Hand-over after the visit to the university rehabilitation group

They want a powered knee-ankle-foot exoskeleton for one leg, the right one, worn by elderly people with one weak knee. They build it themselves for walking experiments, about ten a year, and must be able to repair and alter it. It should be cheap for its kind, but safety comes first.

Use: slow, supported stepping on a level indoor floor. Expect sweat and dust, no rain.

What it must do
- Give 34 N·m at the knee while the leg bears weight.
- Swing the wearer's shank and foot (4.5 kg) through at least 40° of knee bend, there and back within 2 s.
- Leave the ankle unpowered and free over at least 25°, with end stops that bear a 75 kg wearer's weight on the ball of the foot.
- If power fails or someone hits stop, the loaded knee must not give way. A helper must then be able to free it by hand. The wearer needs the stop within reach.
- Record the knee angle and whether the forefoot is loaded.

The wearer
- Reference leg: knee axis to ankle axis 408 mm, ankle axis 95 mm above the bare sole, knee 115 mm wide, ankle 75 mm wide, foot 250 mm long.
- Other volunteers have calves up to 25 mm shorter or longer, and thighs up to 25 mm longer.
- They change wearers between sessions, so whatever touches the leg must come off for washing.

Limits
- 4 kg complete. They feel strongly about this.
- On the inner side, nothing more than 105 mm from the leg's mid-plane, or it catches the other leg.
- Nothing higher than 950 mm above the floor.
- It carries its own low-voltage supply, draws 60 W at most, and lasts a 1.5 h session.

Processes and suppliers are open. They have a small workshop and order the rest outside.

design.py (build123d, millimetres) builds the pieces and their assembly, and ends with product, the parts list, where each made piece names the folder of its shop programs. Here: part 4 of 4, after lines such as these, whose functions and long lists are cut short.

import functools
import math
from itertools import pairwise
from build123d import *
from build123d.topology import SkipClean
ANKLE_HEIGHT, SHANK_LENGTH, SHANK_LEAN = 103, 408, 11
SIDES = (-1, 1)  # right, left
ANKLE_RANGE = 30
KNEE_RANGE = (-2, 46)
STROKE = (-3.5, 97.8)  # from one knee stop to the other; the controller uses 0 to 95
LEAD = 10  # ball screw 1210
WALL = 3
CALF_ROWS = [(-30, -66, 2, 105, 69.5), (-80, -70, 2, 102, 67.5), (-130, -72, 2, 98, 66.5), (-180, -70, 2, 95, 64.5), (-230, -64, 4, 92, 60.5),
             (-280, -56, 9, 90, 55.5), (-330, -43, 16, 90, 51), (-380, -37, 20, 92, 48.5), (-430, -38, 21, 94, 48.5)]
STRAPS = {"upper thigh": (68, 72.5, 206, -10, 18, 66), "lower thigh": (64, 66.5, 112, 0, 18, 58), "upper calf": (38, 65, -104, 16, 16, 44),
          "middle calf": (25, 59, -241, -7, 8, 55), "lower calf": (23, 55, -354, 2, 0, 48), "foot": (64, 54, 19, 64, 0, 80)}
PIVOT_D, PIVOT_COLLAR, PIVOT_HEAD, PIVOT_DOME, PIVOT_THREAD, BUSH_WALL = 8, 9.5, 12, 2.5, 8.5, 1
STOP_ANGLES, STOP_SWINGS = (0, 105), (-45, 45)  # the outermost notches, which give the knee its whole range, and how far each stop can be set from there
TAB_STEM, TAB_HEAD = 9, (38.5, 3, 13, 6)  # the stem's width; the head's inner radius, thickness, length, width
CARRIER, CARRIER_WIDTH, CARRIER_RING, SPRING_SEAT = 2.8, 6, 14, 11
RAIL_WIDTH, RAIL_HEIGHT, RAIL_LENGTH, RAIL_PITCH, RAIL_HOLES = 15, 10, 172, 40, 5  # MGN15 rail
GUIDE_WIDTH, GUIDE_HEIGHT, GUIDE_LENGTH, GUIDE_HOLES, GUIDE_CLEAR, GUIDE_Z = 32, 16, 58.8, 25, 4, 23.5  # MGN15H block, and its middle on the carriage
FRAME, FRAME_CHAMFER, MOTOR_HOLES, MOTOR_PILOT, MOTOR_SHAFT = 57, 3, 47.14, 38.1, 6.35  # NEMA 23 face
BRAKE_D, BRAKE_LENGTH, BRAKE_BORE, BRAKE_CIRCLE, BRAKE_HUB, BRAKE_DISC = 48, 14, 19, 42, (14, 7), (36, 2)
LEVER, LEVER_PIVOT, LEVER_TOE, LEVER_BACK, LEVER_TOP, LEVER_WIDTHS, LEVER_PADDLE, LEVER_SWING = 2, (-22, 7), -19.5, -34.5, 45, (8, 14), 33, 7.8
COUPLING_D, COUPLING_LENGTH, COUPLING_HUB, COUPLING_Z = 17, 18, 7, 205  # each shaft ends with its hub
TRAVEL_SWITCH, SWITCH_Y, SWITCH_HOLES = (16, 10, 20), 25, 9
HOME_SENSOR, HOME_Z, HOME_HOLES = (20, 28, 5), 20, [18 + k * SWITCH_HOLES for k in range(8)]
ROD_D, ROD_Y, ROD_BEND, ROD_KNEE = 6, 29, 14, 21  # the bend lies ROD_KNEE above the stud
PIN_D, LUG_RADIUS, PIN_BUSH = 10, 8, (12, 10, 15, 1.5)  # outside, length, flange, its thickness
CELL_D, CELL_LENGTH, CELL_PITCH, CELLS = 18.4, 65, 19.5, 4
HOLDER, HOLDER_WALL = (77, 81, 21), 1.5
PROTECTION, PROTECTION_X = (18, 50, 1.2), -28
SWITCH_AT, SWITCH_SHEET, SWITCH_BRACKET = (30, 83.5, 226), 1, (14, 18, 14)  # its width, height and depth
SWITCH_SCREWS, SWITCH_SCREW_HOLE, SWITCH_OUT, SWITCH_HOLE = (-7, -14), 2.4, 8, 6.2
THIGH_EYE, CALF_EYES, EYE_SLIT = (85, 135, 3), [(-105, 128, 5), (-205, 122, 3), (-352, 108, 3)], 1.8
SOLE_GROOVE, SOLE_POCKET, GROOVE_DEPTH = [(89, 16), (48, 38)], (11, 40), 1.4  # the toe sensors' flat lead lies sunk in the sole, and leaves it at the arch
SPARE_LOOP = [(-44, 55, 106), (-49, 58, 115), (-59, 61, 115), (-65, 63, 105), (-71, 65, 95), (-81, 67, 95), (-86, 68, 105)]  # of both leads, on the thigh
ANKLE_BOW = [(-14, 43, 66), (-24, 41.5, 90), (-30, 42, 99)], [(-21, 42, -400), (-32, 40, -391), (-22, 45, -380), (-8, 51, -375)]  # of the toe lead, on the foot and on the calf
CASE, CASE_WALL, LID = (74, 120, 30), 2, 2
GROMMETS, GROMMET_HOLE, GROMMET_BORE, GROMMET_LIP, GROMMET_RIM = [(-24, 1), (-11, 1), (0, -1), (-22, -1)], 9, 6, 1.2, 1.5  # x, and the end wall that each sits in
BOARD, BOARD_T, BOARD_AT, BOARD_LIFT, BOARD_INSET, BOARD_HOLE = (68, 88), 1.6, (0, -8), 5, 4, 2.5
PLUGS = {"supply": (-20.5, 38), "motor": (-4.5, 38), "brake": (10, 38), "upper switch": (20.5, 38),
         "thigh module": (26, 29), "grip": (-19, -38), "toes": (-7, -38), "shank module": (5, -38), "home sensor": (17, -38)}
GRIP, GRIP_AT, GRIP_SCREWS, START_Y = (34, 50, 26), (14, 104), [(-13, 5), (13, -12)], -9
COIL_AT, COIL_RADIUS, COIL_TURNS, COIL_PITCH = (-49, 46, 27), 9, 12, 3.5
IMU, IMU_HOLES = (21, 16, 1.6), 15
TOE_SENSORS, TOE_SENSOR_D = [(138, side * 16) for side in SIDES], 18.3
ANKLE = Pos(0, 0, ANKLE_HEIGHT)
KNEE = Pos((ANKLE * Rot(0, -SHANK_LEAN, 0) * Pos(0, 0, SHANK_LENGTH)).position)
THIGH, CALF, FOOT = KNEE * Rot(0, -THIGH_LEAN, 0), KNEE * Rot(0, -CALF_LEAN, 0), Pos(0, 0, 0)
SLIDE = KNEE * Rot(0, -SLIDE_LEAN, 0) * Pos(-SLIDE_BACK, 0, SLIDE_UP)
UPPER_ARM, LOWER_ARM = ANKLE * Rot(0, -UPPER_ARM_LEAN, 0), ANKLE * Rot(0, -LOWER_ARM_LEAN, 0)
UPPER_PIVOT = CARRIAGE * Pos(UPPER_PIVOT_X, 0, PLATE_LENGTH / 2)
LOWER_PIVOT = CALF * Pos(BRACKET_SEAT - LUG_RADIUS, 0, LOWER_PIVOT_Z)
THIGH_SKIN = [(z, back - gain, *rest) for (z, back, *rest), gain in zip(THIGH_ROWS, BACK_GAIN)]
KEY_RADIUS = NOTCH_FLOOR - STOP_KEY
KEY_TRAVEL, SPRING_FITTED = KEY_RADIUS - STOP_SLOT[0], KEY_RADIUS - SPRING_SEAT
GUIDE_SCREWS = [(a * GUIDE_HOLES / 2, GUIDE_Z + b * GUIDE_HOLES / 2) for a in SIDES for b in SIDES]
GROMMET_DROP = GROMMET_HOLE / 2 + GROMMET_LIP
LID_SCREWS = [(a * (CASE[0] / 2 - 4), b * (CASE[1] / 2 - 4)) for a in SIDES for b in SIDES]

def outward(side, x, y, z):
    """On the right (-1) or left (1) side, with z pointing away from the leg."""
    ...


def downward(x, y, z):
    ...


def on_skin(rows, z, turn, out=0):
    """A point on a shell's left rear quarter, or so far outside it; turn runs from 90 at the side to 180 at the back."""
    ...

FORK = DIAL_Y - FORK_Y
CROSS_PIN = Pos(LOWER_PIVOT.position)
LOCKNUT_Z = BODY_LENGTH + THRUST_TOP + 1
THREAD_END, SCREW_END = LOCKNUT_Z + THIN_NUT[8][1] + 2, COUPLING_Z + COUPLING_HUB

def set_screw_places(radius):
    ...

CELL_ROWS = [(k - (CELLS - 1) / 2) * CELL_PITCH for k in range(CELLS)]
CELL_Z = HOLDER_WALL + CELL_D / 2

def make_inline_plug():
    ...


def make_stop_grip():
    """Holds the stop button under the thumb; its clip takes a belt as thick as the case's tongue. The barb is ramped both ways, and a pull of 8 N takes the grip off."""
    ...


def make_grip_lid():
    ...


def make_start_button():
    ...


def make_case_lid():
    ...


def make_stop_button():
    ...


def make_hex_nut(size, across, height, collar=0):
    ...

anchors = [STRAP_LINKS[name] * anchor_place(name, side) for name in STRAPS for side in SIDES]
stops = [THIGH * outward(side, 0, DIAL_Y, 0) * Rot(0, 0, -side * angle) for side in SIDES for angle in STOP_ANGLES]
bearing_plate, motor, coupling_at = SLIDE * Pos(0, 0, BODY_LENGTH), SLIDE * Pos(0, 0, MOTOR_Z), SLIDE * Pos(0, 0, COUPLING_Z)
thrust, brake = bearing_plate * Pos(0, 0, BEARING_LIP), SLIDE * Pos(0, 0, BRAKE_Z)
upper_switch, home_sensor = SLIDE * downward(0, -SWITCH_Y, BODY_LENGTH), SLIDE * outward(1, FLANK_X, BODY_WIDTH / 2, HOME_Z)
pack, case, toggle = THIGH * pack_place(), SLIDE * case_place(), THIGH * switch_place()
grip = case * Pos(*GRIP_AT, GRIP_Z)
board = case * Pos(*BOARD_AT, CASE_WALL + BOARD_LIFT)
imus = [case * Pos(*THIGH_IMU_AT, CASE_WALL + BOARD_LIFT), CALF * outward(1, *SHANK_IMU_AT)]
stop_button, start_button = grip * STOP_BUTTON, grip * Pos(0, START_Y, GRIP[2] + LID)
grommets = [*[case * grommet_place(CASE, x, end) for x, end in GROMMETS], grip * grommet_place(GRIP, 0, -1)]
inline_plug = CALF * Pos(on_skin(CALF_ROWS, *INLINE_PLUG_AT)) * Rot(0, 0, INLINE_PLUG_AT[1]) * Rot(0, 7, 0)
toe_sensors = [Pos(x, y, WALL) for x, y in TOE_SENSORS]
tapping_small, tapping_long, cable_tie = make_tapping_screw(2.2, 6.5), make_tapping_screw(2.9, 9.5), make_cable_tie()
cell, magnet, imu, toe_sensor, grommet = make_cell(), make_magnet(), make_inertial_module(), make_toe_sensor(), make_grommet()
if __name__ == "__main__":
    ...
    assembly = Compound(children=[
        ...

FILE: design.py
        *[place * Pos(side * IMU_HOLES / 2, IMU[1] / 2 - 3, IMU[2]) * tapping_small for place in imus for side in SIDES],  # Module screw
        grip * make_stop_grip(),  # Stop grip-1
        grip * Pos(0, 0, GRIP[2]) * make_grip_lid(),  # Grip lid-1
        *[grip * Pos(x, y, GRIP[2] + LID) * tapping_long for x, y in GRIP_SCREWS],  # Grip screw
        start_button * make_start_button(),  # Start button-1
        start_button * make_hex_nut(7, 10, 2),  # Start nut-1
        stop_button * make_stop_button(),  # Stop button-1
        stop_button * downward(0, 0, -CASE_WALL) * Rot(0, 0, 30) * make_hex_nut(16, 18, 3),  # Button nut-1
        *[place * grommet for place in grommets],  # Grommet
        *[place * Pos(0, 0, -CASE_WALL - GROMMET_RIM) * cable_tie for place in grommets],  # Cable tie
        case * Pos(0, 0, CASE[2]) * make_case_lid(),  # Case lid-1
        *[case * Pos(x, y, CASE[2] + LID) * tapping_long for x, y in LID_SCREWS],  # Lid screw
        *[place * toe_sensor for place in toe_sensors],  # Toe sensor
        inline_plug * make_inline_plug(),  # Inline plug-1
    ])

    def made(name, material, finish, **more):
        return {name: {"folder": name.lower().replace(" ", "_"), "material": material, "finish": finish, **more}}

    def bought(catalogue, *names, **more):
        return {name: {"bought": catalogue, **more} for name in names}

    def thread(male, size, pitch, start, end):
        return {"male": male, "d": size, "pitch": pitch, "from": list(start), "to": list(end)}

    def each(name, *numbers):
        """Copies of a piece: those with these numbers, or with one argument the first so many."""
        return [f"{name}-{k}" for k in (numbers if len(numbers) > 1 else range(1, numbers[0] + 1))]

    def spot(place, x=0, y=0, z=0):
        return [round(v, 3) for v in (place * Pos(x, y, z)).position]

    def way(place, x=0, y=0, z=1):
        return [round(v, 5) for v in (place * Pos(x, y, z)).position - place.position]

    WHITE, BLACK_METAL, BRIGHT_METAL, LINING = "white plastic", "black anodised", "aluminium", "#2438b8 plastic"
    ALUMINIUM, SHEET_ALUMINIUM, HARD_ALLOY, STAINLESS, BRONZE = "aluminium 6061-T6", "aluminium 5052-H32", "aluminium 7075-T6", "stainless steel 304", "phosphor bronze"
    MOTOR = "NEMA 23 stepper motor 57 x 56, 1.8 deg, 4.2 A, 0.4 ohm, 1.2 mH, 1.26 N m, shaft 10 long"
    BALL_SCREW = "miniature ball screw 1210 x 219, 12 across, lead 10, with flanged nut 24 x 30, ends machined"
    GUIDE, THRUST = "linear guide MGN15H, rail 172", "double-row angular contact ball bearing 30/8 8x22x11"
    BRAKE = "spring-applied power-off brake 48 x 14 with hand release lever, 12 V 5 W, 0.6 N m"
    PIECES = {
        **made("Thigh shell", "PA12", WHITE), **made("Calf shell", "PA12", WHITE), **made("Foot shell", "PA12", WHITE), **made("Heel plate", "PA12", WHITE),
        **made("Strap anchor", "PA12", WHITE),
        **bought("welded rectangular loop 50 x 8 x 3, hard-drawn", "Strap loop", material="stainless steel", finish="stainless steel", grams=6.7),
        **bought("self-adhesive hook tape 25 wide", "Right hook patch", "Left hook patch", "Right calf patch", "Left calf patch", material="fabric", finish="#8a8fa8 plastic", grams=0.2),
        **bought("self-adhesive hook tape 25 wide", "Foot hook patch", material="fabric", finish="#8a8fa8 plastic", grams=0.6),
        **bought("self-adhesive hook tape 50 wide", "Knee hook ring", "Ankle hook ring", material="fabric", finish="#8a8fa8 plastic", grams=0.4),
        **made("Ankle pad", "foam", "black rubber"),
        **made("Thigh liner", "foam", LINING, inside="black rubber"), **made("Calf liner", "foam", LINING, inside="black rubber"),
        **made("Foot liner", "foam", LINING, inside="black rubber"), **made("Foot pad", "foam", "black rubber"), **made("Knee pad", "foam", "black rubber"),
        **{key: value for name in STRAPS for key, value in made(name.capitalize() + " strap", "fabric", "black rubber").items()},
        **bought("sew-on hook tape 43 wide, cut to length", *[f"{name.capitalize()} {end} tab" for name in STRAPS for end in ("hook", "end")], material="fabric", finish="#2a2d3a plastic", grams=0.7),
        **bought("edge binding tape, padded, black", "Thigh binding", "Calf binding", "Foot binding", material="fabric", finish="black rubber", grams=9),
        **made("Right thigh bar", HARD_ALLOY, BLACK_METAL), **made("Left thigh bar", HARD_ALLOY, BLACK_METAL), **made("Calf bar", HARD_ALLOY, BLACK_METAL),
        **made("Inner knee plate", HARD_ALLOY, BRIGHT_METAL), **made("Outer knee plate", HARD_ALLOY, BRIGHT_METAL), **made("Cam plate", HARD_ALLOY, BRIGHT_METAL),
        **made("Knee pivot", "stainless steel 303", "stainless steel", threads=[thread(False, 4, 0.7, (0, 0, 0), (0, 0, PIVOT_THREAD))]),
        **made("Knee bush", BRONZE, "bronze"), **made("Ankle bush", BRONZE, "bronze"), **made("Stop key", "stainless steel 420", "stainless steel"),
        **made("Nut strip", HARD_ALLOY, BRIGHT_METAL), **made("Calf nut strip", HARD_ALLOY, BRIGHT_METAL),
        **made("Stop tab", "PA12", "#4a86f0 plastic"), **made("Dial scale", "resin", "#5a58c8 plastic"),
        **made("Stop carrier", "PA12", WHITE), **made("Stop spring", STAINLESS, "stainless steel"),
        **made("Right dial cover", "resin", "clear"), **made("Left dial cover", "resin", "clear"),
        **made("Upper ankle arm", HARD_ALLOY, BRIGHT_METAL), **made("Lower ankle arm", HARD_ALLOY, BRIGHT_METAL), **made("Ankle pivot", "stainless steel 303", "stainless steel"),
        **made("Slide body", ALUMINIUM, "black anodised"), **made("Backing plate", SHEET_ALUMINIUM, BRIGHT_METAL), **made("Calf backing", SHEET_ALUMINIUM, BRIGHT_METAL),
        **made("End plate", ALUMINIUM, "black anodised"), **made("Bearing plate", ALUMINIUM, "black anodised"), **made("Motor block", ALUMINIUM, "black anodised"),
        **made("Bearing cap", HARD_ALLOY, BRIGHT_METAL), **made("Carriage", ALUMINIUM, BRIGHT_METAL), **made("Pivot plate", ALUMINIUM, BRIGHT_METAL),
        **made("Calf bracket", ALUMINIUM, BRIGHT_METAL), **made("Pin bush", BRONZE, "bronze"), **made("Pivot shaft", "stainless steel 303", "stainless steel"),
        **made("Cross pin", "stainless steel 303", "stainless steel", threads=[thread(False, 6, 1, (0, 0, side * ROD_Y), (PIN_D / 2, 0, side * ROD_Y)) for side in SIDES]),
        **made("Rod", "structural steel S355", "zinc steel"),
        **made("Switch bracket", STAINLESS, "stainless steel"), **made("Case", "PA12", "black plastic"), **made("Case lid", "PA12", "black plastic"),
        **made("Stop grip", "PA12", "yellow plastic"), **made("Grip lid", "PA12", "yellow plastic"), **made("Controller board", "FR4", "green plastic"),

        **bought(MOTOR, "Motor front cap", "Motor rear cap", material="aluminium", finish="aluminium", grams=75),
        **bought(MOTOR, "Motor stator", material="steel", finish="black paint", grams=360),
        **bought(MOTOR, "Motor rotor", material="steel", finish="steel", grams=190),
        **bought(BALL_SCREW, "Ball screw", material="steel", finish="steel", grams=150, threads=[thread(True, 8, 1, (0, 0, THREAD_END), (0, 0, LOCKNUT_Z - 1))]),
        **bought(BALL_SCREW, "Ball nut", material="steel", finish="steel", grams=85),
        **bought(GUIDE, "Guide rail", material="steel", finish="steel", grams=182),
        **bought(GUIDE, "Guide block", material="steel", finish="steel", grams=92,
                 threads=[thread(False, 3, 0.5, (-GUIDE_HEIGHT, y, z - GUIDE_Z), (4 - GUIDE_HEIGHT, y, z - GUIDE_Z)) for y, z in GUIDE_SCREWS]),
        **bought(THRUST, "Thrust bearing inner ring", material="steel", finish="steel", grams=6),
        **bought(THRUST, "Thrust bearing outer ring", material="steel", finish="steel", grams=14),
        **bought(BRAKE, "Brake", material="steel", finish="zinc steel", grams=108), **bought(BRAKE, "Brake disc", material="steel", finish="steel", grams=12),
        **bought(BRAKE, "Brake lever", material="steel", finish="zinc steel", grams=9),
        **bought("diamond locating pin, hardened, shank 4 p6 x 6, head 2.98 x 6", "Diamond pin", material="steel", finish="steel", grams=0.8),
        **bought("rubber buffer ring 14 x 26 x 6", "Buffer", material="rubber", finish="black rubber", grams=2.7),
        **bought("BEARING 696", "Tail bearing inner ring", "Tail bearing outer ring"),
        **bought("Oldham coupling 6.35 x 6.35, 17 x 18, 2.2 N m", "Coupling", material="aluminium", finish="aluminium", grams=8,
                 threads=[thread(False, 3, 0.5, a.position, b.position) for a, b in zip(set_screw_places(COUPLING_D / 2), set_screw_places(MOTOR_SHAFT / 2))]),
        **bought("CELL 18650", "Cell", finish="#62b8ee plastic", grams=45),
        **bought("battery holder clip 4 x 18650 in series, spring contacts", "Cell holder", material="ABS", finish="black plastic", grams=28),
        **bought("protection board BMS 4S 14.8 V 8 A with balancer, thermistor and fuse", "Protection board", material="FR4", finish="green plastic", grams=5),
        **bought("toggle switch SPST 30 V DC 6 A", "Power switch", material="steel", finish="chrome", grams=5, threads=[thread(True, 6, 0.75, (0, 0, 5), (0, 0, -SWITCH_SHEET))]),
        **bought("emergency stop button 16 mm, latching, normally closed, 30 V DC 5 A", "Stop button", material="PC", finish="red plastic", grams=14,
                 threads=[thread(True, 16, 1, (0, 0, 0), (0, 0, -12))]),
        **bought("panel nut M16x1", "Button nut", material="brass", finish="steel", grams=2, threads=[thread(False, 16, 1, (0, 0, 0), (0, 0, 3))]),
        **bought("push button 7 mm, momentary, normally open, 30 V DC 0.5 A", "Start button", material="PC", finish="green plastic", grams=2,
                 threads=[thread(True, 7, 0.75, (0, 0, 3), (0, 0, -LID))]),
        **bought("panel nut M7x0.75", "Start nut", material="brass", finish="steel", grams=0.8, threads=[thread(False, 7, 0.75, (0, 0, 0), (0, 0, 2))]),
        **bought("Hall-effect sensor 5 V, flat, slotted, with lead", "Home sensor", material="PBT", finish="black plastic", grams=4),
        **bought("inline plug and socket, 3 poles, keyed, latching", "Inline plug", material="PA6", finish="black plastic", grams=1.2),
        **bought("Hall-effect limit switch 5 V, normally closed, with lead", "Travel switch", material="PBT", finish="black plastic", grams=5),
        **bought("inertial sensor module MPU-6050 5 V with plug", "Inertial module", material="FR4", finish="blue plastic", grams=3),
        **bought("serial data logger 5 V, push-push slot with microSD card", "Data logger", material="FR4", finish="red plastic", grams=2),
        **bought("force sensor FSR 402, resistive, 5 V, self-adhesive", "Toe sensor", material="PET", finish="dark grey plastic", grams=0.5),
        **bought("split rubber grommet 6 x 9", "Grommet", material="rubber", finish="black rubber", grams=0.4),
        **bought("cable tie 2.5 x 100", "Cable tie", material="PA6", finish="black plastic", grams=0.1),
        **bought("MAGNET 6x3", "Magnet"), **bought("DIN6799 6", "Ankle clip"), **bought("CLINCH M4", "Clinch nut"),
        **bought("truss-head rivet 4 x 10", "Calf rivet", material="steel", finish="chrome", grams=1.6, set=True),
        **bought("truss-head rivet 4 x 14", "Thigh rivet", material="steel", finish="chrome", grams=2, set=True),
        **bought("semi-tubular truss-head rivet 4 x 10", "Anchor rivet", material="steel", finish="chrome", grams=1.4, set=True),
        **bought("semi-tubular truss-head rivet 4 x 15", "Arm rivet", material="steel", finish="chrome", grams=1.9, set=True),
        **bought("PTFE shim washer 8 x 16 x 0.2", "Knee shim", "Ankle shim", material="PTFE", finish="white plastic", grams=0.1),
        **bought("shim washer 8 x 16 x 1", "Ankle washer", material="stainless steel", finish="stainless steel", grams=1.2),
        **bought("shim ring DIN 988 8 x 12 x 1", "Spacer ring", material="steel", finish="steel", grams=0.5),
        **bought("wide washer ISO 7093 M4", "Dial washer", "Arm washer", "Rivet washer", material="stainless steel", finish="stainless steel", grams=0.8),
        **bought("wide washer ISO 7093 M5", "Bar washer", material="stainless steel", finish="stainless steel", grams=1.4),

        **bought("aluminium spacer sleeve 5.3 x 10 x 3", "Bar sleeve", material="aluminium", finish="aluminium", grams=0.46),
        **bought("aluminium spacer sleeve 4.3 x 8 x 4", "Arm sleeve", material="aluminium", finish="aluminium", grams=0.39),
        **bought("extra wide washer ISO 7094 M6", "Eye washer", material="steel", finish="zinc steel", grams=5.4),
        # metal threads without a nylon insert are put in with medium threadlocker, the bearing nut, the studs and their nuts among them
        **bought("ISO7089 M4", "Heel washer", "Bracket washer"), **bought("ISO10511 M4", "Heel nut"), **bought("ISO4035 M6", "Stud nut"), **bought("ISO7040 M6", "Shaft nut", "Rod nut"),
        **bought("ISO4035 M8x1", "Bearing nut"), **bought("ISO4035 M6x0.75", "Switch nut"), **bought("ROD M6x20", "Stud"), **bought("ISO4026 M3x5", "Set screw"),
        **bought("ISO7045 M3x8", "Ankle stop screw"), **bought("ISO7045 M4x10", "Arm screw"), **bought("ISO7045 M4x12", "Heel screw", "Bracket screw"), **bought("ISO7045 M5x12", "Bar screw"),
        **bought("ISO7380 M3x8", "Guide screw"), **bought("ISO7380 M3x12", "Nut screw"), **bought("ISO7380 M4x16", "Mount screw"), **bought("ISO2338 3x12", "Dowel"),
        **bought("ISO7380 M4x8", "Dial screw", finish="stainless steel"), **bought("ISO7380 M5x14", "Motor screw", finish="stainless steel"),
        **bought("ISO4762 M3x10", "Rail screw", "Home sensor screw"), **bought("ISO4762 M3x25", "Travel switch screw", "Cap screw"), **bought("ISO4762 M3x40", "Block screw"),
        **bought("ISO4762 M4x10", "Case screw"), **bought("ISO4762 M4x12", "Plate screw"), **bought("ISO4762 M4x14", "End plate screw"), **bought("ISO4762 M4x16", "Bearing plate screw"),
        **bought("TAPPING 2.2x6.5", "Switch screw", "Module screw", "Board screw"), **bought("TAPPING 2.9x9.5", "Holder screw", "Grip screw", "Lid screw"),
    }

    # ------------------------------------------------------------ what moves as one
    SHANK_ANCHORS, ARM_ANCHORS, FOOT_ANCHORS = range(5, 11), (9, 10), (11, 12)
    RIVETS = dict(enumerate([*each("Anchor rivet", 8), *each("Arm rivet", 2), *each("Anchor rivet", 9, 10)], 1))
    SEAT_SLEEVES = {k: each("Bar sleeve", *range(6 * k - 5, 6 * k + 1)) for k in range(1, 5)}
    BODIES = {
        "thigh": ["Thigh shell-1"],
        "shank": ["Calf shell-1", "Heel plate-1", *each("Heel washer", 2), *each("Heel screw", 2), *each("Heel nut", 2), "Calf liner-1", "Calf binding-1", "Right calf patch-1", "Left calf patch-1",
                  *[copy for name in ("Strap anchor", "Strap loop") for copy in each(name, *SHANK_ANCHORS)], *[RIVETS[k] for k in SHANK_ANCHORS], *each("Rivet washer", 5, 6, 7, 8),
                  "Upper calf hook tab-1", "Middle calf hook tab-1", "Lower calf hook tab-1", "Upper calf end tab-1", "Middle calf end tab-1", "Lower calf end tab-1",
                  "Upper calf strap-1", "Middle calf strap-1", "Lower calf strap-1", *each("Calf bar", 2), *each("Cam plate", 2), *each("Knee bush", 2), *each("Calf rivet", 4),
                  *each("Bar washer", 5, 6, 7, 8), *each("Bar screw", 5, 6, 7, 8), *SEAT_SLEEVES[3], *SEAT_SLEEVES[4], *each("Calf nut strip", 2), "Right dial cover-1", "Left dial cover-1",
                  *each("Upper ankle arm", 2), *each("Ankle bush", 2), *each("Ankle hook ring", 2), *each("Ankle pad", 2), *each("Arm sleeve", 4), *each("Arm washer", 4), *each("Arm screw", 4),
                  "Calf bracket-1", "Calf backing-1", *each("Clinch nut", 4), *each("Bracket washer", 4), *each("Bracket screw", 4), *each("Pin bush", 3, 4),
                  "Inertial module-2", *each("Module screw", 3, 4), "Inline plug-1"],
        "foot": ["Foot shell-1", "Foot liner-1", "Foot pad-1", "Foot binding-1", "Foot hook patch-1", "Foot strap-1", "Foot hook tab-1", "Foot end tab-1",
                 *[copy for name in ("Strap anchor", "Strap loop") for copy in each(name, *FOOT_ANCHORS)], *[RIVETS[k] for k in FOOT_ANCHORS], *each("Rivet washer", 9, 10),
                 *each("Lower ankle arm", 2), *each("Ankle shim", 4), *each("Ankle washer", 2), *each("Ankle pivot", 2), *each("Ankle clip", 2), *each("Ankle stop screw", 4),
                 *each("Arm sleeve", 5, 6, 7, 8), *each("Arm washer", 5, 6, 7, 8), *each("Arm screw", 5, 6, 7, 8), *each("Toe sensor", 2)],
        "carriage": ["Carriage-1", "Guide block-1", *each("Guide screw", 4), *each("Magnet", 2), "Ball nut-1", *each("Nut screw", 4), "Pivot plate-1", *each("Plate screw", 4),
                     *each("Pin bush", 2)],
        "rods": [*each("Rod", 2), "Pivot shaft-1", *each("Eye washer", 4), *each("Shaft nut", 2), "Cross pin-1", *each("Stud", 2), *each("Stud nut", 2), *each("Rod nut", 2)],
        "spindle": ["Motor rotor-1", "Ball screw-1", "Coupling-1", *each("Set screw", 4), "Bearing nut-1", "Spacer ring-1", "Thrust bearing inner ring-1",
                    "Tail bearing inner ring-1", "Brake disc-1"],
        "lever": ["Brake lever-1"],
        **{f"carrier {k}": [f"Stop carrier-{k}", f"Stop spring-{k}"] for k in range(1, 5)},
        **{f"stop {k}": [f"Stop key-{k}", f"Stop tab-{k}"] for k in range(1, 5)},
    }
    STRAP_COPIES, TAB_COPIES, END_COPIES = ([f"{name.capitalize()} {piece}-1" for name in STRAPS] for piece in ("strap", "hook tab", "end tab"))
    JOINS = [
        # liners and pads are faced with pile; where they cling to hook tape, they count as glued
        ["Thigh liner-1", "Backing plate-1", "glue"], ["Calf liner-1", "Calf shell-1", "glue"], ["Foot pad-1", "Foot shell-1", "glue"], ["Foot liner-1", "Foot pad-1", "sew"],
        *[[f"{link} binding-1", f"{link} liner-1", "sew"] for link in ("Thigh", "Calf", "Foot")],
        *[[copy, f"Strap anchor-{k}", how] for k, rivet in RIVETS.items() for copy, how in ((rivet, "stake"), (f"Strap loop-{k}", "linked"))],
        *[[tab, strap, "sew"] for tab, strap in zip(TAB_COPIES + END_COPIES, 2 * STRAP_COPIES)],
        *[[STRAP_COPIES[(k - 1) // 2], f"Strap loop-{k}", "tie"] for k in range(1, 13)],
        *[[copy, "Thigh shell-1", "glue"] for copy in (*each("Nut strip", 2), *SEAT_SLEEVES[1], *SEAT_SLEEVES[2])],
        *[[copy, "Calf shell-1", "glue"] for copy in (*each("Calf nut strip", 2), *SEAT_SLEEVES[3], *SEAT_SLEEVES[4], *each("Upper ankle arm", 2))],
        *[[copy, "Foot shell-1", "glue"] for copy in each("Lower ankle arm", 2)],
        *[[f"{piece}-{k}", f"{seat}-{k}", how] for k in (1, 2) for piece, seat, how in (
            ("Knee bush", "Cam plate", "press"), ("Knee pivot", "Outer knee plate", "glue"), ("Knee hook ring", "Inner knee plate", "glue"),
            ("Knee pad", "Knee hook ring", "glue"), ("Ankle hook ring", "Upper ankle arm", "glue"), ("Ankle pad", "Ankle hook ring", "glue"),
            ("Ankle bush", "Upper ankle arm", "press"), ("Ankle pivot", "Lower ankle arm", "press"), ("Ankle clip", "Ankle pivot", "snap"))],
        *[[f"Stop key-{k}", f"Stop tab-{k}", "glue"] for k in range(1, 5)],
        *[[f"Pin bush-{k}", "Pivot plate-1" if k < 3 else "Calf bracket-1", "press"] for k in range(1, 5)],
        *[[copy, "Calf backing-1", "press"] for copy in each("Clinch nut", 4)],
        *[[copy, "Carriage-1", "glue"] for copy in each("Magnet", 2)],
        *[[copy, "Cell holder-1", "clamp"] for copy in each("Cell", CELLS)],
        *[[copy, "Foot shell-1", "glue"] for copy in each("Toe sensor", 2)],
        ["Tail bearing inner ring-1", "Ball screw-1", "press"], ["Protection board-1", "Cell holder-1", "glue"],
        *[[copy, "Slide body-1", "press"] for copy in each("Dowel", 2) + each("Diamond pin", 2)], ["Buffer-1", "Bearing plate-1", "glue"], ["Stop grip-1", "Case-1", "snap"],
        *[[f"{hand} hook patch-1", "Thigh shell-1", "glue"] for hand in ("Right", "Left")],
        *[[f"{hand} calf patch-1", "Calf shell-1", "glue"] for hand in ("Right", "Left")],
        ["Foot hook patch-1", "Foot shell-1", "glue"], ["Data logger-1", "Controller board-1", "glue"],
    ]

    # ------------------------------------------------------------ order of assembly
    def put(copies, place=None, travel=40, along=(0, 0, 1)):
        """A step: the copies come from along that direction of a place."""
        step = {"put": [copies] if isinstance(copies, str) else copies}
        return {**step, "from": way(place, *along), "travel": travel} if place is not None else step

    def group(name, steps, place, travel, along=(0, 0, 1)):
        return [{"group": name, "steps": steps}, put("@" + name, place, travel, along)]

    def laid(copy, how):
        return {"put": [copy], "in_place": how}

    BACK, FRONT, DOWN = (-1, 0, 0), (1, 0, 0), (0, 0, -1)
    OUT = {1: outward(-1, 0, 0, 0), 2: outward(1, 0, 0, 0)}

    def anchor_steps(numbers):
        steps = []
        for k in numbers:
            place = anchors[k - 1]
            hooked = {"put": [f"Strap loop-{k}"], "path": [way(place, -1.5, 0, -1.5), way(place, 0, 0, -15)]}
            steps += group(f"anchor {k}", [put(f"Strap anchor-{k}"), hooked], place, 25)
            if k not in ARM_ANCHORS:
                steps.append(put(RIVETS[k].replace("Anchor rivet", "Rivet washer"), place, 15, DOWN))
            steps.append(put(RIVETS[k], place, 25))
        return steps

    def liner_steps(link, place, travel):
        return group(f"{link} lining", [put(f"{link} liner-1"), laid(f"{link} binding-1", "wound")], place, travel)

    def knee_steps(k):
        out, pair, hand = OUT[k], (2 * k - 1, 2 * k), ("Right", "Left")[k - 1]
        cam = [put(f"Cam plate-{k}"), put(f"Knee bush-{k}", out, 10), put(f"Calf bar-{k}", out, 20, DOWN), put(each("Calf rivet", *pair), out, 15)]
        steps = [put(f"Inner knee plate-{k}"), put(f"{hand} thigh bar-1", out, 20), put(f"Knee shim-{pair[0]}", out, 15), *group(f"cam {k}", cam, out, 30), put(f"Knee shim-{pair[1]}", out, 15)]
        for n in pair:
            steps += group(f"stop {n}", [put(f"Stop tab-{n}"), put(f"Stop key-{n}", stops[n - 1], 15, BACK)], out, 15)
        steps += [put(f"Outer knee plate-{k}", out, 15), put(each("Thigh rivet", *pair), out, 15),
                  *[put(f"{name}-{n}", out, 15) for n in pair for name in ("Stop carrier", "Stop spring")],
                  put(f"Dial scale-{k}", out, 15), put(f"{hand} dial cover-1", out, 15), put(f"Knee pivot-{k}", out, 20),
                  *[put(f"{name}-{k}", out, 15, DOWN) for name in ("Dial washer", "Dial screw", "Knee hook ring", "Knee pad")]]
        return [put(SEAT_SLEEVES[k], out, 15), *group(f"knee hinge {k}", steps, out, 60), put(each("Bar washer", *pair), out, 15), put(each("Bar screw", *pair), out, 15)]

    def ankle_steps(k):
        out, pair = OUT[k], (2 * k - 1, 2 * k)
        steps = [put(f"Lower ankle arm-{k}"), put(f"Ankle washer-{k}", out, 10), put(f"Ankle pivot-{k}", out, 15), put(f"Ankle shim-{pair[0]}", out, 15, DOWN),
                 *group(f"upper arm {k}", [put(f"Upper ankle arm-{k}"), put(f"Ankle bush-{k}", out, 10)], out, 15, DOWN),
                 put(f"Ankle shim-{pair[1]}", out, 15, DOWN), put(f"Ankle clip-{k}", FOOT, 25, BACK), put(each("Ankle stop screw", *pair), out, 15),
                 put(f"Ankle hook ring-{k}", out, 10, DOWN), put(f"Ankle pad-{k}", out, 10, DOWN)]
        return [{"group": f"ankle hinge {k}", "steps": steps}, {"put": [f"@ankle hinge {k}"], "path": [way(out, 0, 0, -15), way(UPPER_ARM, 0, 0, -120)]},
                *[put(each(name, *pair), out, 15) for name in ("Arm sleeve", "Arm washer", "Arm screw")]]

    slide_steps = [
        put("Slide body-1"), put(["Dowel-1", "Diamond pin-1"], SLIDE, 15), put(["Dowel-2", "Diamond pin-2"], SLIDE, 15, DOWN),
        put("Guide rail-1", SLIDE, 30, BACK), put(each("Rail screw", RAIL_HOLES), SLIDE, 30, BACK), put("Guide block-1", SLIDE, 70, DOWN),
        put("Carriage-1", SLIDE, 40, BACK), put(each("Guide screw", 4), SLIDE, 45, BACK), put("Magnet-1", OUT[1], 10), put("Magnet-2", OUT[2], 10),
        put(["Ball screw-1", "Ball nut-1"], SLIDE, 190), put(each("Nut screw", 4), SLIDE, 140),
        put(["Tail bearing inner ring-1", "Tail bearing outer ring-1"], SLIDE, 15, DOWN), put("End plate-1", SLIDE, 20, DOWN), put(each("End plate screw", 4), SLIDE, 25, DOWN),
        *group("bearing plate", [put("Bearing plate-1"), put("Buffer-1", SLIDE, 10, DOWN)], SLIDE, 50), put(each("Bearing plate screw", 4), SLIDE, 30),
        put(["Thrust bearing inner ring-1", "Thrust bearing outer ring-1"], SLIDE, 40), put("Spacer ring-1", SLIDE, 30), put("Bearing nut-1", SLIDE, 30),
        put("Bearing cap-1", SLIDE, 30), put(["Brake-1", "Brake disc-1", "Brake lever-1"], SLIDE, 30), put(each("Cap screw", 3), SLIDE, 35),
        put("Coupling-1", SLIDE, 15), put("Set screw-1", OUT[2], 30), put("Set screw-2", SLIDE, 30, BACK), put("Motor block-1", SLIDE, 55), put(each("Block screw", 4), SLIDE, 55),
        put(["Motor front cap-1", "Motor stator-1", "Motor rear cap-1", "Motor rotor-1"], SLIDE, 30), put(each("Motor screw", 4), SLIDE, 70),
        put("Set screw-3", OUT[2], 35), put("Set screw-4", SLIDE, 35, BACK),
        put("Travel switch-1", OUT[1], 20), put(each("Travel switch screw", 2), upper_switch, 35), put("Home sensor-1", OUT[2], 20), put(each("Home sensor screw", 2), OUT[2], 20),
        *group("pivot plate", [put("Pivot plate-1"), put("Pin bush-1", OUT[1], 15), put("Pin bush-2", OUT[2], 15)], SLIDE, 25, BACK), put(each("Plate screw", 4), SLIDE, 30, BACK)]
    calf_steps = [
        put("Calf shell-1"), *anchor_steps(SHANK_ANCHORS[:4]), put("Calf nut strip-1", OUT[1], 20, DOWN), put("Calf nut strip-2", OUT[2], 20, DOWN),
        put(SEAT_SLEEVES[3], OUT[1], 15), put(SEAT_SLEEVES[4], OUT[2], 15), put("Inline plug-1", inline_plug, 20, FRONT),
        put("Heel plate-1", OUT[1], 50), put(each("Heel washer", 2), OUT[1], 50), put(each("Heel screw", 2), OUT[1], 50), put(each("Heel nut", 2), OUT[2], 50),
        *group("calf backing", [put("Calf backing-1"), put(each("Clinch nut", 4), CALF, 10, FRONT)], CALF, 140, FRONT),
        *group("calf bracket", [put("Calf bracket-1"), put("Pin bush-3", OUT[1], 15), put("Pin bush-4", OUT[2], 15)], CALF, 30, BACK),
        put(each("Bracket washer", 4), CALF, 25, BACK), put(each("Bracket screw", 4), CALF, 25, BACK), put("Inertial module-2", OUT[2], 20), put(each("Module screw", 3, 4), OUT[2], 20),
        *ankle_steps(1), *ankle_steps(2), *anchor_steps(ARM_ANCHORS),
        put("Right calf patch-1", OUT[1], 20, DOWN), put("Left calf patch-1", OUT[2], 20, DOWN), *liner_steps("Calf", CALF, 360)]
    foot_steps = [
        put("Foot shell-1"), *anchor_steps(FOOT_ANCHORS), put(each("Toe sensor", 2), FOOT, 60), put("Foot hook patch-1", FOOT, 60),
        *group("foot lining", [put("Foot pad-1"), put("Foot liner-1", FOOT, 30), laid("Foot binding-1", "wound")], FOOT, 110)]
    grip_steps = [
        put("Stop grip-1"), put("Stop button-1", stop_button, 35), {"put": ["Button nut-1"], "path": [way(stop_button, 0, 0, -24), way(grip, 0, 0, 35)]},
        put("Grommet-5", grip, 15), put("Cable tie-5", grip, 15),
        *group("grip lid", [put("Grip lid-1"), put("Start button-1", grip, 15, DOWN), put("Start nut-1", grip, 15)], grip, 25), put(each("Grip screw", 2), grip, 15)]
    case_steps = [
        put("Case-1", case, 50), put(each("Case screw", 3), case, 60),
        *group("board", [put("Controller board-1"), put("Data logger-1", case, 10)], case, 35), put(each("Board screw", 4), case, 35), put("Inertial module-1", case, 35), put(each("Module screw", 2), case, 35),
        put(each("Grommet", 4), case, 15), put(each("Cable tie", 4), case, 15), put("Case lid-1", case, 15), put(each("Lid screw", 4), case, 15),
        *group("grip", grip_steps, case, 50, (0, 1, 0))]
    ORDER = [
        put("Thigh shell-1"), *anchor_steps(range(1, 5)), put("Nut strip-1", OUT[1], 20, DOWN), put("Nut strip-2", OUT[2], 20, DOWN),
        *group("slide", slide_steps, SLIDE, 60, BACK), put("Backing plate-1", SLIDE, 170, FRONT), put(each("Mount screw", 6), SLIDE, 170, FRONT),
        *knee_steps(1), *knee_steps(2), *group("calf", calf_steps, CALF, 220, DOWN),
        *[put(each(name, 3 + 2 * k, 4 + 2 * k), OUT[k], 15) for k in (1, 2) for name in ("Bar washer", "Bar screw")],
        *group("foot", foot_steps, LOWER_ARM, 100), *[put(each(name, 3 + 2 * k, 4 + 2 * k), OUT[k], 15) for k in (1, 2) for name in ("Arm sleeve", "Arm washer", "Arm screw")],
        put("Pivot shaft-1", OUT[1], 100), put("Cross pin-1", OUT[1], 100),
        *[step for k in (1, 2) for step in (
            put(f"Eye washer-{2 * k - 1}", OUT[k], 30), put(f"Rod-{k}", OUT[k], 60), put(f"Eye washer-{2 * k}", OUT[k], 30), put(f"Shaft nut-{k}", OUT[k], 30),
            put(f"Stud nut-{k}", OUT[k], 40), put(f"Stud-{k}", CROSS_PIN, 35, BACK), put(f"Rod nut-{k}", CROSS_PIN, 25, BACK))],
        *group("holder", [put("Cell holder-1"), put("Protection board-1", pack, 10, DOWN)], pack, 40), put(each("Holder screw", 2), pack, 35),
        put("Switch bracket-1", toggle, 20), put(each("Switch screw", 2), toggle, 25),
        {"put": ["Power switch-1"], "path": [way(toggle, 0, -14, 0), way(toggle, 0, 0, 25)]}, put("Switch nut-1", toggle, 25, (0, 1, 0)),
        *case_steps, put("Right hook patch-1", OUT[1], 20, DOWN), put("Left hook patch-1", OUT[2], 20, DOWN), *liner_steps("Thigh", THIGH, 260),
        *[laid(copy, "threaded") for copy in STRAP_COPIES + TAB_COPIES + END_COPIES], put(each("Cell", CELLS), pack, 30)]

    # ------------------------------------------------------------ wiring
    def cable(diameter, colour, *runs):
        """Each run: a body, a place and points in it."""
        stations = [(body, Vector(spot(place, *point))) for body, place, *points in runs for point in points]
        near = [(stations[max(k - 1, 0)][1], stations[min(k + 1, len(stations) - 1)][1]) for k in range(len(stations))]
        return {"d": diameter, "finish": colour + " rubber",
                "through": [[body, [round(v, 2) for v in point], [round(v, 3) for v in (b - a).normalized()]] for (body, point), (a, b) in zip(stations, near)]}

    def to_plug(name, grommet, dx=0, dz=0):
        """In through a grommet of the case, and down onto a plug of the board."""
        (x, end), (px, py) = GROMMETS[grommet], PLUGS[name]
        through = [(x + dx, end * (CASE[1] / 2 + out), CASE[2] - GROMMET_DROP + dz) for out in (9, -1, -7)]
        return ("thigh", case, *through, (px + dx, BOARD_AT[1] + py + end * 2, 19), (px + dx, BOARD_AT[1] + py, CASE_WALL + BOARD_LIFT + BOARD_T))

    def behind_motor(z, x):
        """Across to the left side, between the motor block and the thigh shell, and up over the case."""
        return ("thigh", SLIDE, (26, -35, z - 5), (31.7, -24, z), (31.7, 24, z), (x, 38, z + 12), (x, 43, 222), (x - 1, 56, 228))

    def up_the_leg(turn, *eyes):
        """Through the calf's eyes and the thigh's. The long free span behind the knee takes its slack as one open bow.
        A loop above the thigh's eye pays out when the brace is set longer."""
        def through(rows, z, at, out):
            return [on_skin(rows, z + step, at + turn, out + 0.5 * abs(step) / 6) for step in (-6, 0, 6)]
        return [("shank", CALF, *[point for eye in eyes for point in through(CALF_ROWS, *eye)], (-58 - 2 * turn, 50, -70)),
                ("thigh", THIGH, (-58 - 2 * turn, 40, 35), *through(THIGH_SKIN, *THIGH_EYE), *[(x, y - 1.2 * turn, z) for x, y, z in SPARE_LOOP])]

    coil = [(COIL_AT[0] + COIL_RADIUS * math.cos(k * math.pi / 2), COIL_AT[1] - k * COIL_PITCH / 4, COIL_AT[2] + COIL_RADIUS * math.sin(k * math.pi / 2)) for k in range(4 * COIL_TURNS + 1)]
    sole = WALL - GROOVE_DEPTH / 2
    post, tab, pads = HOLDER[0] / 2 + 1.2, CELL_ROWS[3], (PROTECTION[1] / 2, -PROTECTION[2])
    lug = -SWITCH_SHEET - 14
    # Rails: 14.8 V (16.8 V full) from four cells through the protection board, the power switch and a 5 A fuse, 4.5 A at most; 9 V from regulator U1, and from that 5 V, 0.1 A from module A1.
    # Stop circuit, three cores from plug "grip": the stop button feeds rail RUN, 0.5 A, through the start button or the contact of relay K2, which holds itself. Released, the stop button restarts nothing.
    # RUN alone feeds the brake and the coil of power relay K1, and gates the driver's enable (Q3), so a stop shuts the brake and frees the motor whatever the motor gives back or K1 does. Input A3 reads RUN.
    # The motor's rail is charged from RUN through 47 ohms before output D8 closes K1 (Q2); input A6 reads it, and the controller will not start while a welded K1 keeps it up.
    # Motor: TMC5160 module A2, set to 4.2 A peak a phase and reporting a stall, four-core cable to plug "motor".
    # At each start it seeks both knee stops at 1.5 A, takes off the 4 mm that the worn brace springs at that push, and then keeps 2 mm short of them.
    # Brake: transistor Q1 on output D9, pulsed to 12 V, 0.4 A, freewheeling through diode D4, two cores to plug "brake". Diode D1 clamps what the rotor gives back. No power plug fits another socket.
    # Travel switch and home sensor: tripped without touch by the carriage's magnets, inputs D2 and D3, three cores each. Inertial modules: one two-wire bus (A4, A5), addresses 68 and 69, four cores each.
    # Toe sensors: 10 k dividers into A0 and A1, three cores, flat in the foot and parted by a plug above the ankle. No encoder or fan.
    # Data logger: soldered to the board, on the controller's serial output; it writes the knee angle and the toes' load to its card, 100 lines a second.
    CABLES = [
        # both ends and the three taps of the cells, to the protection board
        cable(1.6, "black", ("thigh", pack, (post, tab, CELL_Z), (post + 2, tab + 7, CELL_Z), (36, 44, 14), (10, 44, 12), (-18, 43, 0), (-24, 34, -3), (-24, *pads))),
        cable(1.6, "black", ("thigh", pack, (post, CELL_ROWS[1], CELL_Z), (post + 2, -4, 18), (35, 5, 23.5), (16, 20, 22.5), (2, 36, 22.5), (-6, 46, 14), (-24, 45, 0), (-28, 34, -3), (-28, *pads))),
        cable(1.6, "black", ("thigh", pack, (post, -tab, CELL_Z), (post + 2, -tab - 7, 8), (34, -43, 4), (0, -43, 3), (-20, -42, -1), (-24, -34, -3), (-24, -pads[0], pads[1]))),
        *[cable(1.2, "black", ("thigh", pack, (-post, y, CELL_Z), (-post - 2, y, 5), (-post - 1, y, -1.5), (-37, y, pads[1]))) for y in CELL_ROWS[1:3]],
        # plus by way of the power switch, and minus
        cable(1.6, "red", ("thigh", pack, (-21, *pads), (-18, 36, -2.5), (-4, 43, 2), (28, 44, 3)), ("thigh", THIGH, (-3, -84, 204), (8, -85, 209), (13, -86, 219)),
              ("thigh", toggle, (-10, lug + 1, 6), (-4.5, lug, SWITCH_OUT))),
        cable(1.6, "red", ("thigh", toggle, (4.5, lug, SWITCH_OUT), (0, lug - 3, 8), (-10, lug - 1.5, 6)), ("thigh", THIGH, (13, -88, 218), (8, -87, 208), (-3, -86, 203)),
              ("thigh", pack, (28, 45.5, 4), (-4, 47, 3)), behind_motor(191, 33), to_plug("supply", 0, -1.2, 1.2)),
        cable(1.6, "black", ("thigh", pack, (-32, *pads), (-30, 37, -3), (-22, 48, 3)), behind_motor(199, 30.5), to_plug("supply", 0, 1.2, 1.2)),
        cable(4.6, "black", ("thigh", motor, (12, FRAME / 2 - 0.3, 50), (13, 40, 48), (16, 58, 34), (17, 68, 12)), to_plug("motor", 1)),
        cable(2, "black", ("thigh", brake, (0, BRAKE_D / 2, 4), (0, 33, 4), (10, 38, 10), (22, 39, 24), (26, 44, 36), (27, 56, 41)), to_plug("brake", 0, 1.2, -1.2)),
        cable(2, "black", ("thigh", SLIDE, (TRAVEL_SWITCH[0] / 2, -28, 168), (15, -32, 172)), behind_motor(195, 35.5), to_plug("upper switch", 0, -1.2, -1.2)),
        cable(2, "black", ("thigh", home_sensor, (-10, -HOME_SENSOR[1] / 2, 2.5), (-10, -22, 5), (-13, -40, 32)), to_plug("home sensor", 2, 1.6, -0.8)),
        # the grip's lead: its coil stretches to the wearer's hand
        cable(3, "black", ("thigh", stop_button, (0, 0, -22), (0, 0, -25)), ("thigh", grip, (-6, -4, 9), (-7, -13, 14), *[(0, -GRIP[1] / 2 - out, GRIP[2] - GROMMET_DROP) for out in (-6, 1, 5)]),
              ("thigh", case, (5, 66, 17), (-10, 64, 12), (-32, 64, 12), (-41, 54, 16), *coil, (-44, -12, 34), (-46, -55, 27), (-36, -74, 24)), to_plug("grip", 3)),
        *[cable(1.2, "red", ("thigh", start_button, (dx, 0, -LID - 13), (dx, 1, -LID - 16)), ("thigh", stop_button, (dx, 3, -25), (dx, 3, -22))) for dx in (-2.5, 2.5)],
        cable(2.4, "grey", ("thigh", imus[0], (0, -6, 5.6), (1, -9, 13)), ("thigh", board, (PLUGS["thigh module"][0] - 2, PLUGS["thigh module"][1] + 5, 14), (*PLUGS["thigh module"], BOARD_T))),
        cable(2.2, "#6a3fc0", ("shank", imus[1], (0, -6, 5.6), (-3, -14, 7)), *up_the_leg(1.2, *CALF_EYES[1::-1]), to_plug("shank module", 2, 0, 1.5)),
        cable(2, "#d8b84a", ("shank", inline_plug, (0, 0, 0), (0, 0, 16)), ("shank", CALF, on_skin(CALF_ROWS, -262, 128, 4)), *up_the_leg(-1.2, *CALF_EYES[1::-1]), to_plug("toes", 2, -1.6, -0.8)),
        # flat in the sole's groove, up the wall behind the liner, and in a slack bow behind the ankle's hinge
        cable(1.2, "#d8b84a", ("foot", FOOT, (TOE_SENSORS[1][0] - 45, TOE_SENSORS[1][1], sole + 0.4), *[(x, y, sole) for x, y in SOLE_GROOVE], (42, 43.5, 7), (36, 45.6, 16), (14, 44.6, 36), *ANKLE_BOW[0]),
              ("shank", CALF, *ANKLE_BOW[1], *[on_skin(CALF_ROWS, CALF_EYES[2][0] + step, *CALF_EYES[2][1:]) for step in (-6, 6)]), ("shank", inline_plug, (0, 0, -16), (0, 0, 0))),
        cable(1.2, "#d8b84a", ("foot", FOOT, *[(x - 45 - back, y, sole + 0.4 * (not back)) for (x, y), back in ((TOE_SENSORS[0], 0), (TOE_SENSORS[0], 5), (TOE_SENSORS[1], 5), (TOE_SENSORS[1], 0))])),
    ]

    product = {
        "name": "Powered knee-ankle-foot exoskeleton", "yearly": 10, "pieces": PIECES, "bodies": BODIES, "joins": JOINS,
        "joints": [
            {"name": "slide", "type": "slide", "on": "thigh", "moves": "carriage", "at": spot(UPPER_PIVOT), "axis": way(SLIDE), "range": list(STROKE)},
            {"name": "screw", "type": "hinge", "on": "thigh", "moves": "spindle", "at": spot(SLIDE), "axis": way(SLIDE)},
            {"name": "rod", "type": "hinge", "on": "carriage", "moves": "rods", "at": spot(UPPER_PIVOT), "axis": [0, 1, 0], "range": [-1.2, 15.3]},
            {"name": "knee", "type": "hinge", "on": "thigh", "moves": "shank", "at": spot(KNEE), "axis": [0, 1, 0], "range": list(KNEE_RANGE)},
            {"name": "release", "type": "hinge", "on": "thigh", "moves": "lever", "at": spot(brake, LEVER_PIVOT[0], 0, LEVER_PIVOT[1]), "axis": [0, 1, 0], "range": [0, LEVER_SWING],
             "holds_by": ["Brake lever-1", "Brake-1"]},
            # the ankle is free between its stops; the load that moves it is the wearer's foot
            {"name": "ankle", "type": "hinge", "on": "shank", "moves": "foot", "at": spot(ANKLE), "axis": [0, -1, 0], "range": [0, ANKLE_RANGE], "holds_by": "load"},
            *[joint for k, (place, swing) in enumerate(zip(stops, 2 * STOP_SWINGS), 1) for joint in (
                # the front stops can be set only with the knee bent
                {"name": f"setting {k}", "type": "hinge", "on": "thigh", "moves": f"carrier {k}", "at": spot(place), "axis": [0, -1, 0], "range": sorted((0, swing)),
                 "after": {f"press {k}": round(KEY_TRAVEL, 1), **({"slide": 95} if swing < 0 else {})}, "holds_by": [f"Stop key-{k}", f"Outer knee plate-{(k + 1) // 2}"]},
                {"name": f"press {k}", "type": "slide", "on": f"carrier {k}", "moves": f"stop {k}", "at": spot(place, TAB_HEAD[0], 0, -FORK / 2), "axis": way(place, *BACK),
                 "range": [0, round(KEY_TRAVEL, 1)]})],
        ],
        "loops": [{"between": ["rods", "shank"], "at": spot(LOWER_PIVOT), "axis": [0, 1, 0]}],
        "couples": [{"follows": "screw", "drive": "slide", "ratio": -360 / LEAD, "between": ["Ball screw-1", "Ball nut-1"], "unit": True}],
        "stops": [*[{"joint": "ankle", "at": at, "between": ["Lower ankle arm-1", "Upper ankle arm-1"]} for at in (0, ANKLE_RANGE)],
                  *[{"joint": "slide", "at": at, "between": [f"Stop key-{k}", "Cam plate-1"]} for k, at in enumerate(STROKE, 1)]],
        "springs": [{"copy": f"Stop spring-{k}", "from": [f"carrier {k}", spot(place, SPRING_SEAT, 0, CARRIER / 2)], "to": [f"stop {k}", spot(place, KEY_RADIUS, 0, CARRIER / 2)]}
                    for k, place in enumerate(stops, 1)],
        "bends": [["Buffer-1", "Ball nut-1"]],
        # 0.21 N m/A at 4.2 A is 0.89 N m. Less its own losses, and on a pack down to 13 V, the motor gives 0.84 N m slowly, 0.70 at 450 rpm and 0.31 at 900 rpm.
        # On a 10 mm lead at 90% that is 475 N, 390 N at 75 mm/s for stance, and 175 N at 150 mm/s for the swing, which asks 90 N and takes 0.75 s each way.
        # The rated 390 N, 99 to 143 mm from the knee, is 38 N m at least; the stall is 500 N at most. The brake holds 420 N, which is 41 to 60 N m, and slips beyond that.
        "drives": [{"joint": "slide", "by": ["Motor stator-1", "Motor rotor-1"], "rated": 390, "peak": 475, "speed": 150, "brake": True}],
        # the shank and foot of a 75 kg wearer
        "tools": [{"on": "Foot shell-1", "at": [0, 0, ANKLE_HEIGHT], "payload_kg": 4.5}],
        "cables": CABLES, "order": ORDER,
        "show": 3 * [{"move": {"slide": 92, "ankle": 26}, "seconds": 0.95}, {"move": {"slide": 0, "ankle": 10}, "seconds": 0.95}, {"move": {"ankle": 0}, "seconds": 0.3}],
        # it is worn, not bolted down: the wearer's thigh holds it by the straps
        "stands": False, "mounted": ["Thigh shell-1"],
        "spec": {"grams": 4000, "size": [None, None, 820], "volts": 14.8, "watts": 60, "run_hours": 1.5,
                 "work": [{"drive": "slide", "by": "motor", "out": "knee", "travel": 45, "newtons": 34000, "rated": 390}],
                 "loads": [{"joint": "knee", "newton_metres": 34}]},
    }
